**Background**

Cell-culture laboratories grow many small samples side by side and read them by microscope and photometer. They need a sterile, single-use 96-well flat-bottom tissue-culture plate with a lid. It is filled by multichannel pipette and handled by people and robots.

We make disposable labware. We have a toolroom, thermoforming, film converting, blow and injection moulding, ultrasonic welding and clean assembly. Suppliers provide rubber parts, metal pressings, filter media, surface treatment and sterilisation.

**Goals**

- Each well works with up to 200 µl and holds at least 300 µl to the brim.
- Each well has at least 0.25 cm² of flat, clear floor for cell growth and optics.
- Cultures breathe with the lid on, with little evaporation or dust. Neither condensate nor a small spill may pass between wells.
- The lid fits one way round only and lifts with at most 0.3 N.
- Filled, lidded sets stand ten high without sliding off.

**Constraints**

- 2,000,000 sets a year, at no more than €0.40 each before packing and sterilisation.
- At most 70 g a set.
- Microplate standards ANSI/SLAS 1 to 4 fix the interfaces:
  - footprint 127.76 × 85.48 mm and plate height 14.35 mm, each ±0.25
  - gripping flange 6.10 ±0.38 mm high and at least 1.27 mm wide
  - well A1 at 14.38 and 11.24 mm from the edges, pitch 9 mm
  - at least 1 mm clear under the wells
- The upper body measures 122.5 to 124.5 × 80.5 to 82.3 mm, to suit sealing film and spare lids.
- Robots grip the flange with up to 15 N, lid on or off.
- The set lives in a humid 37 °C incubator, and is shipped and stored between −20 and +50 °C. It is wiped with 70% ethanol and sterilised in its pack by gamma rays or electron beam. It is never autoclaved.

## Design

### What the standards leave open

Footprint, height, flange and well grid are fixed. I can choose the wells, the structure between them, and how the lid sits.

The loads are small:

- **Stack:** a set at the 70 g limit with 96 × 0.2 g of medium weighs 89 g. Nine of them on the bottom lid make 9 × 0.089 × 9.81 = 7.9 N, so I use 8 N.
- **Gripper:** 15 N across the flange.
- **Hand:** 0.3 N to lift the lid, which rules out anything that grips.

### The main choices

| Question | Option | At the brief's limits | Result |
|---|---|---|---|
| Well structure | Solid block with 96 holes | 123.6 × 81.6 × 11.9 mm less the wells is about 83 cm³, or 87 g | Over 70 g without a lid |
| | Cups hung from a thin deck | Set weighs 61 g | Chosen |
| Floors | Clear film welded under an open grid | One more piece and 96 tight seams | Loses on cost |
| | Floors moulded with the cups | No joint | Chosen |
| Breathing | Filter strip in a sealed lid | One more piece, and a seal to pull off | Loses on cost and lift force |
| | Loose lid held up on small nibs | Weight alone holds it | Chosen |
| Lid's seat | Skirt on the flange | Closes the air path and covers the gripping ledge | Loses |
| | Nibs on the deck's rim | Skirt ends 1.75 mm above the flange | Chosen |
| Material | Polycarbonate | Same shape weighs 61 × 1.20 / 1.05 = 70 g, and the resin costs more | Its heat resistance is not needed |
| | Medical polystyrene | Clear, and withstands irradiation | Chosen |

### Ninety-six cups at 9 mm pitch

A well tapers from 6.96 mm at the mouth to 6.42 mm at the floor and is 11 mm deep. That gives 387 µl. At 200 µl the liquid stands about 6 mm deep, with 5 mm of wall above it. A 0.15 mm chamfer round the floor leaves a flat 6.12 mm across, or 0.29 cm².

The mouth is nearly as wide as the pitch allows: 9 − 6.96 leaves 2.04 mm for two cup walls of 0.9 mm. Just under the deck, neighbouring cups are only 0.3 mm apart. Steel in that slit would be a fragile fin, so webs 1.1 mm thick at the deck join the cups along rows and columns. The steel between four cups is then one post.

The floors are 0.9 mm thick and end 2.45 mm above the base, so the optical faces do not touch the bench or the lid below.

Ten ribs tie the side wall to the cups and stiffen the flange against grippers. If one rib took all 15 N, its section of about 7 mm² would see 2 MPa directly. The grip acts about 5.6 mm below the rib's middle, which adds 84 N·mm / 8.5 mm³, or 10 MPa of bending.

### Keeping liquid in its own well

The deck lies 1 mm below the mouths and has a rim round it. On a level plate it holds about 4.5 ml of spilt liquid before any reaches a mouth.

Under the lid's window, a ring 0.6 mm high surrounds the place over each well. Condensate that creeps along the ceiling should stop at the ring. The rings are 8 mm across inside, so they stay out of the light path through the 6.96 mm mouths.

### A lid that breathes and goes on one way

Eight nibs, 1 mm high, stand on the plate's rim and hold the rings 0.4 mm above the mouths. Air enters under the skirt, rises beside the wall, crosses the rim between the nibs and passes under the rings. The winding path keeps falling dust out and slows evaporation.

The skirt has 0.5 mm of room a side. A low tail below each nib centres the lid to about 0.3 mm a side and leaves the rest of the gap open for air. A lead-in 0.5 mm wide catches the plate from about 1.4 mm off centre.

Plate and lid each have one corner cut by 7 mm, beside well H12. With the lid turned half round, its cut corner overlaps a full plate corner by almost 4 mm, so it cannot seat.

### Standing ten high

A bead 1.3 mm high runs round the top of the lid, inside the next plate's flange. It has 0.48 mm of play a side lengthwise and 0.34 mm across.

The flange keeps its full 6.10 mm all round, since robots grip it on any side. Notches in the long sides, with a ledge 2.41 mm high, would rest more of the plate on the bead, but there the flange would be 3.3 mm below the lowest height allowed. So ten rib feet, each 0.72 mm wide, stand on the bead. At nominal size the flange's lower edge also touches the lid's border, which these sums leave out:

- **Bead:** its flat top is 0.79 mm wide, so the feet cover 10 × 0.72 × 0.79 = 5.7 mm², and 8 N gives 1.4 MPa.
- **Nibs:** the rim's flat top is 0.66 mm wide, so 8 × 0.66 × 1.06 = 5.6 mm², and 8 N gives 1.4 MPa.
- **Lid's long edge:** it spans 72 mm between nibs. With 4 N at mid-span, the skirt alone sees 72 N·mm / 13 mm³, about 6 MPa.

Polystyrene breaks at around 40 MPa.

### Two mouldings with nothing to trim

| Piece | Count | Material | Process | What the process asks of the shape |
|---|---|---|---|---|
| Plate | 1 | PS medical | Injection moulding | Draft, straight pull, walls mostly 0.9 to 1.1 mm, ejectors off the windows |
| Lid | 1 | PS medical | Injection moulding | Drafted 1.2 mm skirt, low rings and short lugs that release from the core |

Thermoforming would stretch the sheet into wells deeper than they are wide, so the floors would come out thin and uneven. At this volume, moulds pay for themselves. Four impressions at an expected 15 s a shot need 2,000,000 / 4 × 15 s = 2,100 press hours a year for each tool.

**Plate gate.** It sits on a small pad in the middle of the deck, level with the mouths. The melt runs about 70 mm to the farthest floor. A gate on a short side would nearly double that and mark the standard footprint. A valve pin shuts the gate flush, so there is no runner to cut.

**Plate release.** The 96 well pins draw first, while the cavity plate holds the deck on the core. Then 36 ejectors push the plate off: 32 under the deck and four on bosses at the end ribs.

**Lid.** Its gate is on a pad that joins the stacking bead, clear of the rings and of the next plate's feet. A stripper ring pushes on the skirt, so no ejector marks the window.

No parts are bought in. Plasma treatment of the wells, so that cells attach, and irradiation are bought as services.

### From press to pack

1. Mould both pieces and let them cool flat.
2. Plasma-treat the open plate.
3. Match the cut corners and lower the lid from above.
4. Seal the set in its pack, box it and irradiate it.

### Check against the brief

| Target | Verdict |
|---|---|
| Footprint, height and well grid | Met at nominal size. Shrinkage of about 0.5% is 0.64 mm over the length, so the mould must be cut larger by that much and the ±0.25 is to be tested on first shots |
| Flange 6.10 mm high | Met at nominal size, all round |
| Flange at least 1.27 mm wide | Met from wall to edge: 1.8 mm at the narrowest, of which 1.2 is flat between the radii |
| Upper body | Met: 123.6 × 81.6 mm at the flange, 123.3 × 81.3 at the top |
| Clearance under the wells | Met: 2.45 mm |
| 300 µl to the brim | Met: 387 µl |
| 0.25 cm² of flat, clear floor | Area met: 0.29 cm². Clarity is not shown, since melt fronts meet there |
| Breathing, evaporation, dust | To be tested |
| Spill and condensate | To be tested |
| Lid fits one way | Met |
| Lid lifts with 0.3 N | Met dry: 0.18 N, its weight. Not shown wet: condensate may bridge the nibs or the 0.4 mm gap and add to the pull, so the lift is to be measured after incubation. If it passes 0.3 N, the gap must grow or the nibs must be made narrower, depending on where the water holds |
| Ten high | Stresses are low; sliding to be tested |
| 15 N grip, lid on or off | Flange is clear of the lid; its bending between ribs is to be tested |
| 70 g | Met: 61 g |
| −20 to +50 °C, ethanol, irradiation | Suits the material; warping and cracking to be tested |
| €0.40 | Not costed. Served by two pieces, one resin, thin walls and no trimming. Resin, press hours, moulds and plasma treatment must be added up before release |

These weak spots stay open:

- Rib heads and bosses are about 2.5 mm thick and may sink slightly, away from the floors. If that bends the deck, they must be made thinner.
- Melt fronts meet in the well floors, so the floor inserts must vent well. If first shots still show lines in the light path, the floor thickness or the gate must change.
- A lid let go too far aside sits tilted and must be set down again. Robots must place it within the lead-in's 1.4 mm.

design.py (build123d, millimetres) builds the pieces and their assembly, and ends with product, the parts list, where each made piece names the folder of its shop programs. Its other words: bodies: what moves as one, the first standing still; joints: a tree, each at 0 in the pose drawn; after: joints that move first; loose: taken away before the rest moves; stops: copies that meet at the end of a range; order: each copy with the way it comes from, and how far; show: about six seconds of the product at work; carries: the load of its use; yearly: how many are made in a year; spec: the ratings, loads, sizes and flows of such a product; turn: leaves its place by turning.

FILE: design.py
"""96-well flat-bottom tissue-culture plate with a vented lid: two mouldings in clear polystyrene."""
from math import atan, degrees, radians, tan

from build123d import *


WALL = 1.1  # plate's walls, deck, webs and ribs
DRAFT = 1
LOW_DRAFT = 5  # on rims, rings and the bead
SLOPE, LOW_SLOPE = tan(radians(DRAFT)), tan(radians(LOW_DRAFT))
EDGE_R = 0.3  # at edges and at the roots of ribs; the smaller radii that polishing leaves at webs, rib heads, bosses, mouths, rings, bead and lugs are not drawn
CORNER_R = 0.5  # where the plate's walls meet inside

# Base flange: SBS plate, ANSI/SLAS 1 and 2, with the medium flange of ANSI/SLAS 3 all round
BASE_L, BASE_W, BASE_R = 127.76, 85.48, 2.5
PLATE_H, FLANGE_H = 14.35, 6.1
STACK_Z = 1.3  # in a stack, the ribs' feet stand at this height on the bead or rim below

# Upper wall: SBS top, sized at the shoulder
BODY_L, BODY_W, BODY_R = 123.6, 81.6, 1.5
INNER_R = 1  # of its corners inside, at the base
KEY, KEY_R = 7, 7  # cut corner beside well H12
RIM_H = 1  # of the deck's rim and the wells' mouths
DECK_Z = PLATE_H - RIM_H
UNDER_DECK = DECK_Z - WALL

# Wells: ANSI/SLAS 4, A1 at 14.38 and 11.24 from the edges; 387 microlitres each
COLUMNS, ROWS, PITCH = 12, 8, 9
GRID_L, GRID_W = (COLUMNS - 1) * PITCH, (ROWS - 1) * PITCH
RIM_D, MOUTH_D = 8.3, 6.96
FLOOR_D, WELL_DEPTH = 6.42, 11
CUP_WALL = 0.9  # wall and floor alike
CUP_Z = PLATE_H - WELL_DEPTH - CUP_WALL
CUP_ROOT, FLOOR_EDGE = 0.3, 0.15  # chamfers where a cup meets the deck, and round a well's floor

# Under the deck
RIB_X, RIB_Y, RIB_Z = 4 * PITCH, 2 * PITCH, 5
RIB_FOOT = 3.5
RIB_HEAD = 2.6  # fills the wedge between a rib and its two cups
BOSS_D, BOSS_Z = 2.5, 3  # ejector bosses on the four end ribs
EJECTOR_X, EJECTOR_KEY_X, EJECTOR_Y, EJECTOR_D = 57.5, 54, 36, 3
EJECTOR_PITCH, EJECTOR_SIDE_Y = 2 * PITCH, 37.5
FIELD_EJECTOR_D, EJECTOR_DEPTH = 2.5, 0.1

# Lid: SBS lid, 127 x 85 outside, its skirt 6.5 down
LID_H = 10
LID_WALL, PLAY = 1.2, 0.5  # play a side, from the plate's shoulder to the skirt's mouth
LEAD_W, LEAD_H = 0.5, 2  # lead-in at the skirt's mouth
BEAD_H, BEAD_W, BEAD_OUT = STACK_Z, 0.9, 0.5  # goes into the SBS flange of the next plate in a stack and carries it
WINDOW_Z = LID_H - BEAD_H
CEILING_Z = WINDOW_Z - LID_WALL
RING_D, RING_W = 8.7, 0.65
RING_H, VENT_GAP = 0.6, 0.4  # the gap lies between rings and mouths
SEAT_Z = CEILING_Z - RING_H - VENT_GAP
LUG_T, LUG_H, NIB_L = 1.1, 2, 2.2  # eight lugs, in line with the plate's outer ribs: a stubby nib under the ceiling, and a tail down the skirt
LUG_PROUD = 0.35  # leaves the seated lid 0.3 of play a side

# Gate pads, which a valve pin shuts off flush: the plate's between the four middle wells, the lid's in its front bead, clear of the ribs in a stack
PLATE_PAD_D, LID_PAD_D = 3, 2
PLATE_GATE = Vector(0, 0, PLATE_H)
LID_GATE = Vector(PITCH, (LID_PAD_D - BODY_W) / 2, LID_H)

LID_AT = Vector(-49.5, 25, 10.25)
LID_YAW, LID_ROLL, LID_PITCH = 15.5, -7.7, -3.55


def outline(grow, corner=BODY_R):
    """The upper wall's outline with its cut corner, grown all round."""
    key_corner = (BODY_L / 2, -BODY_W / 2)
    with BuildSketch() as sketch:
        Rectangle(BODY_L, BODY_W)
        chamfer(sketch.vertices().sort_by_distance(key_corner)[0], KEY)
        fillet(sketch.vertices().sort_by_distance(key_corner)[2:], corner)
        fillet(sketch.vertices().sort_by_distance(key_corner)[:2], KEY_R)
        offset(amount=grow)
    return sketch.sketch


def hanging(face, top, bottom, angle=DRAFT, radius=0):
    """A prism between two heights that narrows downward, with a radius at its lower edge."""
    with BuildPart() as prism:
        extrude(face, amount=top - bottom, taper=angle)
        if radius:
            fillet(prism.edges().group_by(Axis.Z)[-1], radius)
    return Pos(Z=top) * prism.part.mirror(Plane.XY)


def fin(thickness, *profile):
    """A rib that hangs from the first point of its (y, z) profile and thins downward."""
    with BuildPart() as rib:
        with BuildSketch(Plane.YZ):
            Polygon(*profile, align=None)
        extrude(amount=thickness / 2, both=True)
        draft(rib.faces().filter_by(Axis.X), Plane.XY.offset(profile[0][1]), -DRAFT)
    return rib.part


def gate_pad(gate, d, base):
    """A round pad that rises from the height base to the gate."""
    return Pos(gate) * Solid.make_cone(d / 2, d / 2 + (gate.Z - base) * LOW_SLOPE, gate.Z - base, Plane.YX)


def wells():
    return GridLocations(PITCH, PITCH, COLUMNS, ROWS)


def sides(length, width, xs=(), ys=()):
    """Places on the long and the short sides of a rectangle, each with its y axis pointing inward."""
    places = [Location((x, -width / 2), 0) for x in xs] + [Location((length / 2, y), 90) for y in ys]
    return Locations([Rot(Z=turn) * place for turn in (0, 180) for place in places])


def well():
    """The room in one well."""
    with BuildPart() as room:
        with Locations((0, 0, PLATE_H - WELL_DEPTH / 2)):
            Cone(FLOOR_D / 2, MOUTH_D / 2, WELL_DEPTH)
        chamfer(room.edges().sort_by(Axis.Z)[0], FLOOR_EDGE)
    return room.part


def cup():
    """The outside of one well, which flares into the deck."""
    root = FLOOR_D / 2 + CUP_WALL + (UNDER_DECK - CUP_ROOT - CUP_Z) * (MOUTH_D - FLOOR_D) / 2 / WELL_DEPTH
    with BuildPart() as body:
        with BuildSketch(Plane.XZ):
            Polygon((0, CUP_Z), (FLOOR_D / 2 + CUP_WALL, CUP_Z), (root, UNDER_DECK - CUP_ROOT), (root + CUP_ROOT, UNDER_DECK), (0, UNDER_DECK), align=None)
        revolve(axis=Axis.Z)
    return body.part


def underside():
    """The room under the plate, between its walls, ribs and cups."""
    with BuildPart() as room:
        # inside the flange, and inside the upper wall
        with BuildSketch():
            RectangleRounded(BASE_L - 2 * WALL, BASE_W - 2 * WALL, BASE_R - WALL)
        extrude(amount=FLANGE_H - WALL, taper=DRAFT)
        fillet(room.edges().group_by(Axis.Z)[-1], CORNER_R)
        inside = FLANGE_H * SLOPE - WALL
        extrude(outline(inside, INNER_R - inside), amount=UNDER_DECK, taper=DRAFT)
        fillet(room.edges().group_by(Axis.Z)[-1], CORNER_R)

        # ten level ribs, rounded into wall and deck, each with a foot at the wall and a head at the cups; the end ribs carry bosses
        for reach, xs, ys in (((BASE_W - GRID_W) / 2, (-RIB_X, 0, RIB_X), ()), ((BASE_L - GRID_L) / 2, (), (-RIB_Y, RIB_Y))):
            rib = fin(WALL, (0, UNDER_DECK), (0, STACK_Z), (RIB_FOOT, STACK_Z), (RIB_FOOT + (RIB_Z - STACK_Z) * LOW_SLOPE, RIB_Z),
                      (reach, RIB_Z), (reach, UNDER_DECK))
            head = Pos(Y=reach - RIB_HEAD / 2) * hanging(Face.make_rect(RIB_HEAD, RIB_HEAD), UNDER_DECK, RIB_Z)
            with sides(BASE_L, BASE_W, xs, ys):
                add(rib, mode=Mode.SUBTRACT)
                fillet(room.edges(Select.NEW), EDGE_R)
                add(head, mode=Mode.SUBTRACT)
        with Locations((0, 0, (UNDER_DECK + BOSS_Z) / 2)), GridLocations(2 * EJECTOR_X, 2 * RIB_Y, 2, 2):
            Cone(BOSS_D / 2 - (UNDER_DECK - BOSS_Z) * SLOPE, BOSS_D / 2, UNDER_DECK - BOSS_Z, mode=Mode.SUBTRACT)

        # ejector marks: eight round the deck's border, and 24 between the cups
        with BuildSketch(Plane.XY.offset(UNDER_DECK)):
            with Locations((-EJECTOR_X, -EJECTOR_Y), (-EJECTOR_X, EJECTOR_Y), (EJECTOR_X, EJECTOR_Y), (EJECTOR_KEY_X, -EJECTOR_Y)):
                Circle(EJECTOR_D / 2)
            with GridLocations(2 * EJECTOR_PITCH, 2 * EJECTOR_SIDE_Y, 2, 2):
                Circle(EJECTOR_D / 2)
            with GridLocations(EJECTOR_PITCH, EJECTOR_PITCH, COLUMNS // 2, ROWS // 2):
                Circle(FIELD_EJECTOR_D / 2)
        extrude(amount=EJECTOR_DEPTH)

        # webs along the rows and the columns, and the cups that they join
        with GridLocations(0, PITCH, 1, ROWS):
            add(hanging(Face.make_rect(GRID_L, WALL), UNDER_DECK, CUP_Z), mode=Mode.SUBTRACT)
        with GridLocations(PITCH, 0, COLUMNS, 1):
            add(hanging(Face.make_rect(WALL, GRID_W), UNDER_DECK, CUP_Z), mode=Mode.SUBTRACT)
        with wells():
            add(cup(), mode=Mode.SUBTRACT)
    return room.part


def make_plate():
    with BuildPart() as plate:
        # base flange, at full height all round
        with BuildSketch():
            RectangleRounded(BASE_L, BASE_W, BASE_R)
        extrude(amount=FLANGE_H, taper=DRAFT)
        fillet(plate.edges().group_by(Axis.Z)[-1], EDGE_R)

        # upper wall, with a radius all along its root
        extrude(outline(FLANGE_H * SLOPE), amount=PLATE_H, taper=DRAFT)
        fillet(plate.edges().sort_by_distance((BODY_L / 2, 0, FLANGE_H))[0], EDGE_R)

        # rim, sunken deck and gate pad
        fillet(plate.edges().group_by(Axis.Z)[-1], EDGE_R)
        add(hanging(outline(-WALL), PLATE_H, DECK_Z, LOW_DRAFT, EDGE_R), mode=Mode.SUBTRACT)
        add(gate_pad(PLATE_GATE, PLATE_PAD_D, DECK_Z))

        # raised mouths and flat-bottomed wells
        with Locations((0, 0, PLATE_H - RIM_H / 2)), wells():
            Cone(RIM_D / 2, RIM_D / 2 - RIM_H * LOW_SLOPE, RIM_H)
        with wells():
            add(well(), mode=Mode.SUBTRACT)
        add(underside(), mode=Mode.SUBTRACT)
    return plate.part


def make_lid():
    with BuildPart() as ring:
        with BuildSketch(Plane.XZ):
            with Locations((RING_D / 2, CEILING_Z - RING_H / 2)):
                Trapezoid(RING_W, RING_H, 90 - LOW_DRAFT, rotation=180)
        revolve(axis=Axis.Z)

    # a lug, from the skirt's mouth inward along y: the tail that runs out in the skirt, and the nib with its rounded nose
    root = -LID_WALL / 2
    with BuildPart() as lug:
        add(fin(LUG_T, (root, CEILING_Z), (root, SEAT_Z - LUG_H), (0, SEAT_Z - LUG_H), (LUG_PROUD, SEAT_Z),
                (NIB_L - (CEILING_Z - SEAT_Z) * LOW_SLOPE, SEAT_Z), (NIB_L, CEILING_Z)))
        fillet(lug.edges().group_by(Axis.Y)[-2], EDGE_R)

    with BuildPart() as lid:
        # window, and skirt with its lead-in
        extrude(outline(PLAY + LID_WALL), amount=WINDOW_Z, taper=DRAFT)
        fillet(lid.edges().group_by(Axis.Z)[-1], EDGE_R)
        extrude(outline(PLAY), amount=CEILING_Z, taper=DRAFT, mode=Mode.SUBTRACT)
        fillet(lid.faces().filter_by(Plane.XY).sort_by(Axis.Z)[1].edges(), EDGE_R)
        extrude(outline(PLAY + LEAD_W), amount=2 * LEAD_H, taper=degrees(atan(LEAD_W / LEAD_H)), mode=Mode.SUBTRACT)

        # stacking bead and gate pad
        extrude(Pos(Z=WINDOW_Z) * outline(BEAD_OUT), amount=BEAD_H, taper=LOW_DRAFT)
        add(hanging(outline(BEAD_OUT - BEAD_W), LID_H, WINDOW_Z, LOW_DRAFT, EDGE_R), mode=Mode.SUBTRACT)
        add(gate_pad(LID_GATE, LID_PAD_D, WINDOW_Z))

        # the lugs' tails centre the lid, and their nibs stand on the plate's rim and hold the vent gap open
        with sides(BODY_L + 2 * PLAY, BODY_W + 2 * PLAY, (-RIB_X, RIB_X), (-RIB_Y, RIB_Y)):
            add(lug.part)

        # a condensation ring over each well
        with wells():
            add(ring.part)
    return lid.part


lid_place = Pos(LID_AT) * Rot(Z=LID_YAW) * Rot(LID_ROLL, LID_PITCH, 0)

lean = lid_place.wrapped.Transformation().GetRotation()
swing_axis, swing = Vector(lean.X(), lean.Y(), lean.Z()).normalized(), degrees(lean.GetRotationAngle())
from_seat = LID_AT - Vector(0, 0, PLATE_H - SEAT_Z)
drop = from_seat.dot(swing_axis) / swing_axis.Z
chord = from_seat - Vector(0, 0, drop)
swing_at = LID_AT - chord / 2 + swing_axis.cross(chord) / (2 * tan(radians(swing / 2)))

if __name__ == "__main__":
    assembly = Compound(children=[
        Location() * make_plate(),  # Plate-1
        lid_place * make_lid(),  # Lid-1
    ])

LID_N, PLATE_N = 0.18, 0.42  # weights
lid_grip = (lid_place * Pos(0, -BODY_W / 2 - PLAY - LID_WALL, WINDOW_Z / 2)).position  # pinched across its long skirts
plate_grip = (0, -BASE_W / 2, FLANGE_H / 2)

product = {
    "name": "96-well flat-bottom culture plate with lid",
    "yearly": 2000000,
    "pieces": {
        "Plate": {"folder": "plate", "material": "PS medical", "finish": "clear"},
        "Lid": {"folder": "lid", "material": "PS medical", "finish": "clear"},
    },
    "bodies": {"plate": ["Plate-1"], "lid": ["Lid-1"]},
    "joints": [{"name": "lid", "type": "turn-slide", "on": "plate", "moves": "lid", "loose": True,
                "at": swing_at, "axis": [0, 0, 1], "about": swing_axis,
                "range": {"slide": [-drop, 20], "turn": [-swing, 0]}, "after": {"lid.turn": -swing}}],
    "stops": [{"joint": "lid.slide", "at": -drop, "between": ["Lid-1", "Plate-1"]}],
    "carries": [{"on": ["Plate-1"], "newtons": 8}],
    "order": [{"put": ["Plate-1"]}, {"put": ["Lid-1"], "from": [0, 0, 1], "travel": 30}],
    "show": [{"move": {"lid.slide": 8}, "seconds": 0.7},
             {"move": {"lid.turn": -swing}, "seconds": 1.3},
             {"move": {"lid.slide": -drop}, "seconds": 1.3},
             {"move": {"lid.slide": -drop}, "seconds": 0.7},
             {"move": {"lid.slide": 8}, "seconds": 1},
             {"move": {"lid.turn": 0}, "seconds": 1},
             {"move": {"lid.slide": 0}, "seconds": 0.5}],
    "spec": {
        "grams": 61,
        "mates": [["Plate-1", "SBS plate"], ["Plate-1", "wells 96"], ["Plate-1", "pitch 9"], ["Plate-1", "SBS top"], ["Lid-1", "SBS lid"]],
        "wetted": ["Plate-1", "Lid-1"], "meets": ["water", "ethanol"], "range_c": [-20, 50],
        "acts": [
            {"act": "bring the lid over the plate", "joint": "lid.turn", "from": 0, "to": -swing, "grip": "Lid-1", "at": lid_grip, "hold": "Plate-1",
             "by": [], "curve": [[0, 0.08], [-swing, 0.05]], "source": "worked"},
            {"act": "plate lid on", "joint": "lid.slide", "from": 0, "to": -drop, "grip": "Lid-1", "at": lid_grip, "hold": "Plate-1",
             "by": [], "curve": [[0, -LID_N], [-drop, -LID_N]], "source": "worked"},
            {"act": "lift", "mate": "bench", "from": 0, "to": 30, "grip": "Plate-1", "at": plate_grip,
             "by": [], "curve": [[0, LID_N + PLATE_N], [30, LID_N + PLATE_N]], "source": "worked"},
            {"act": "plate grip", "mate": "robot gripper", "from": 0, "to": 2, "grip": "Plate-1", "at": plate_grip,
             "by": ["the gripper's pads"], "curve": [[0, 0], [1.5, 0], [2, 10]], "source": "usual, 5 to 15 N"},
            {"act": "plate in nest", "mate": "SBS nest", "from": 0, "to": 5, "grip": "Plate-1", "at": plate_grip,
             "by": ["the nest's spring finger"], "curve": [[0, 0], [2, 3], [5, 2]], "source": "usual, 1 to 25 N"},
            {"act": "plate lid off", "joint": "lid.slide", "from": -drop, "to": 0, "grip": "Lid-1", "at": lid_grip, "hold": "Plate-1",
             "by": [], "curve": [[-drop, LID_N], [0, LID_N]], "source": "worked"},
        ],
    },
}
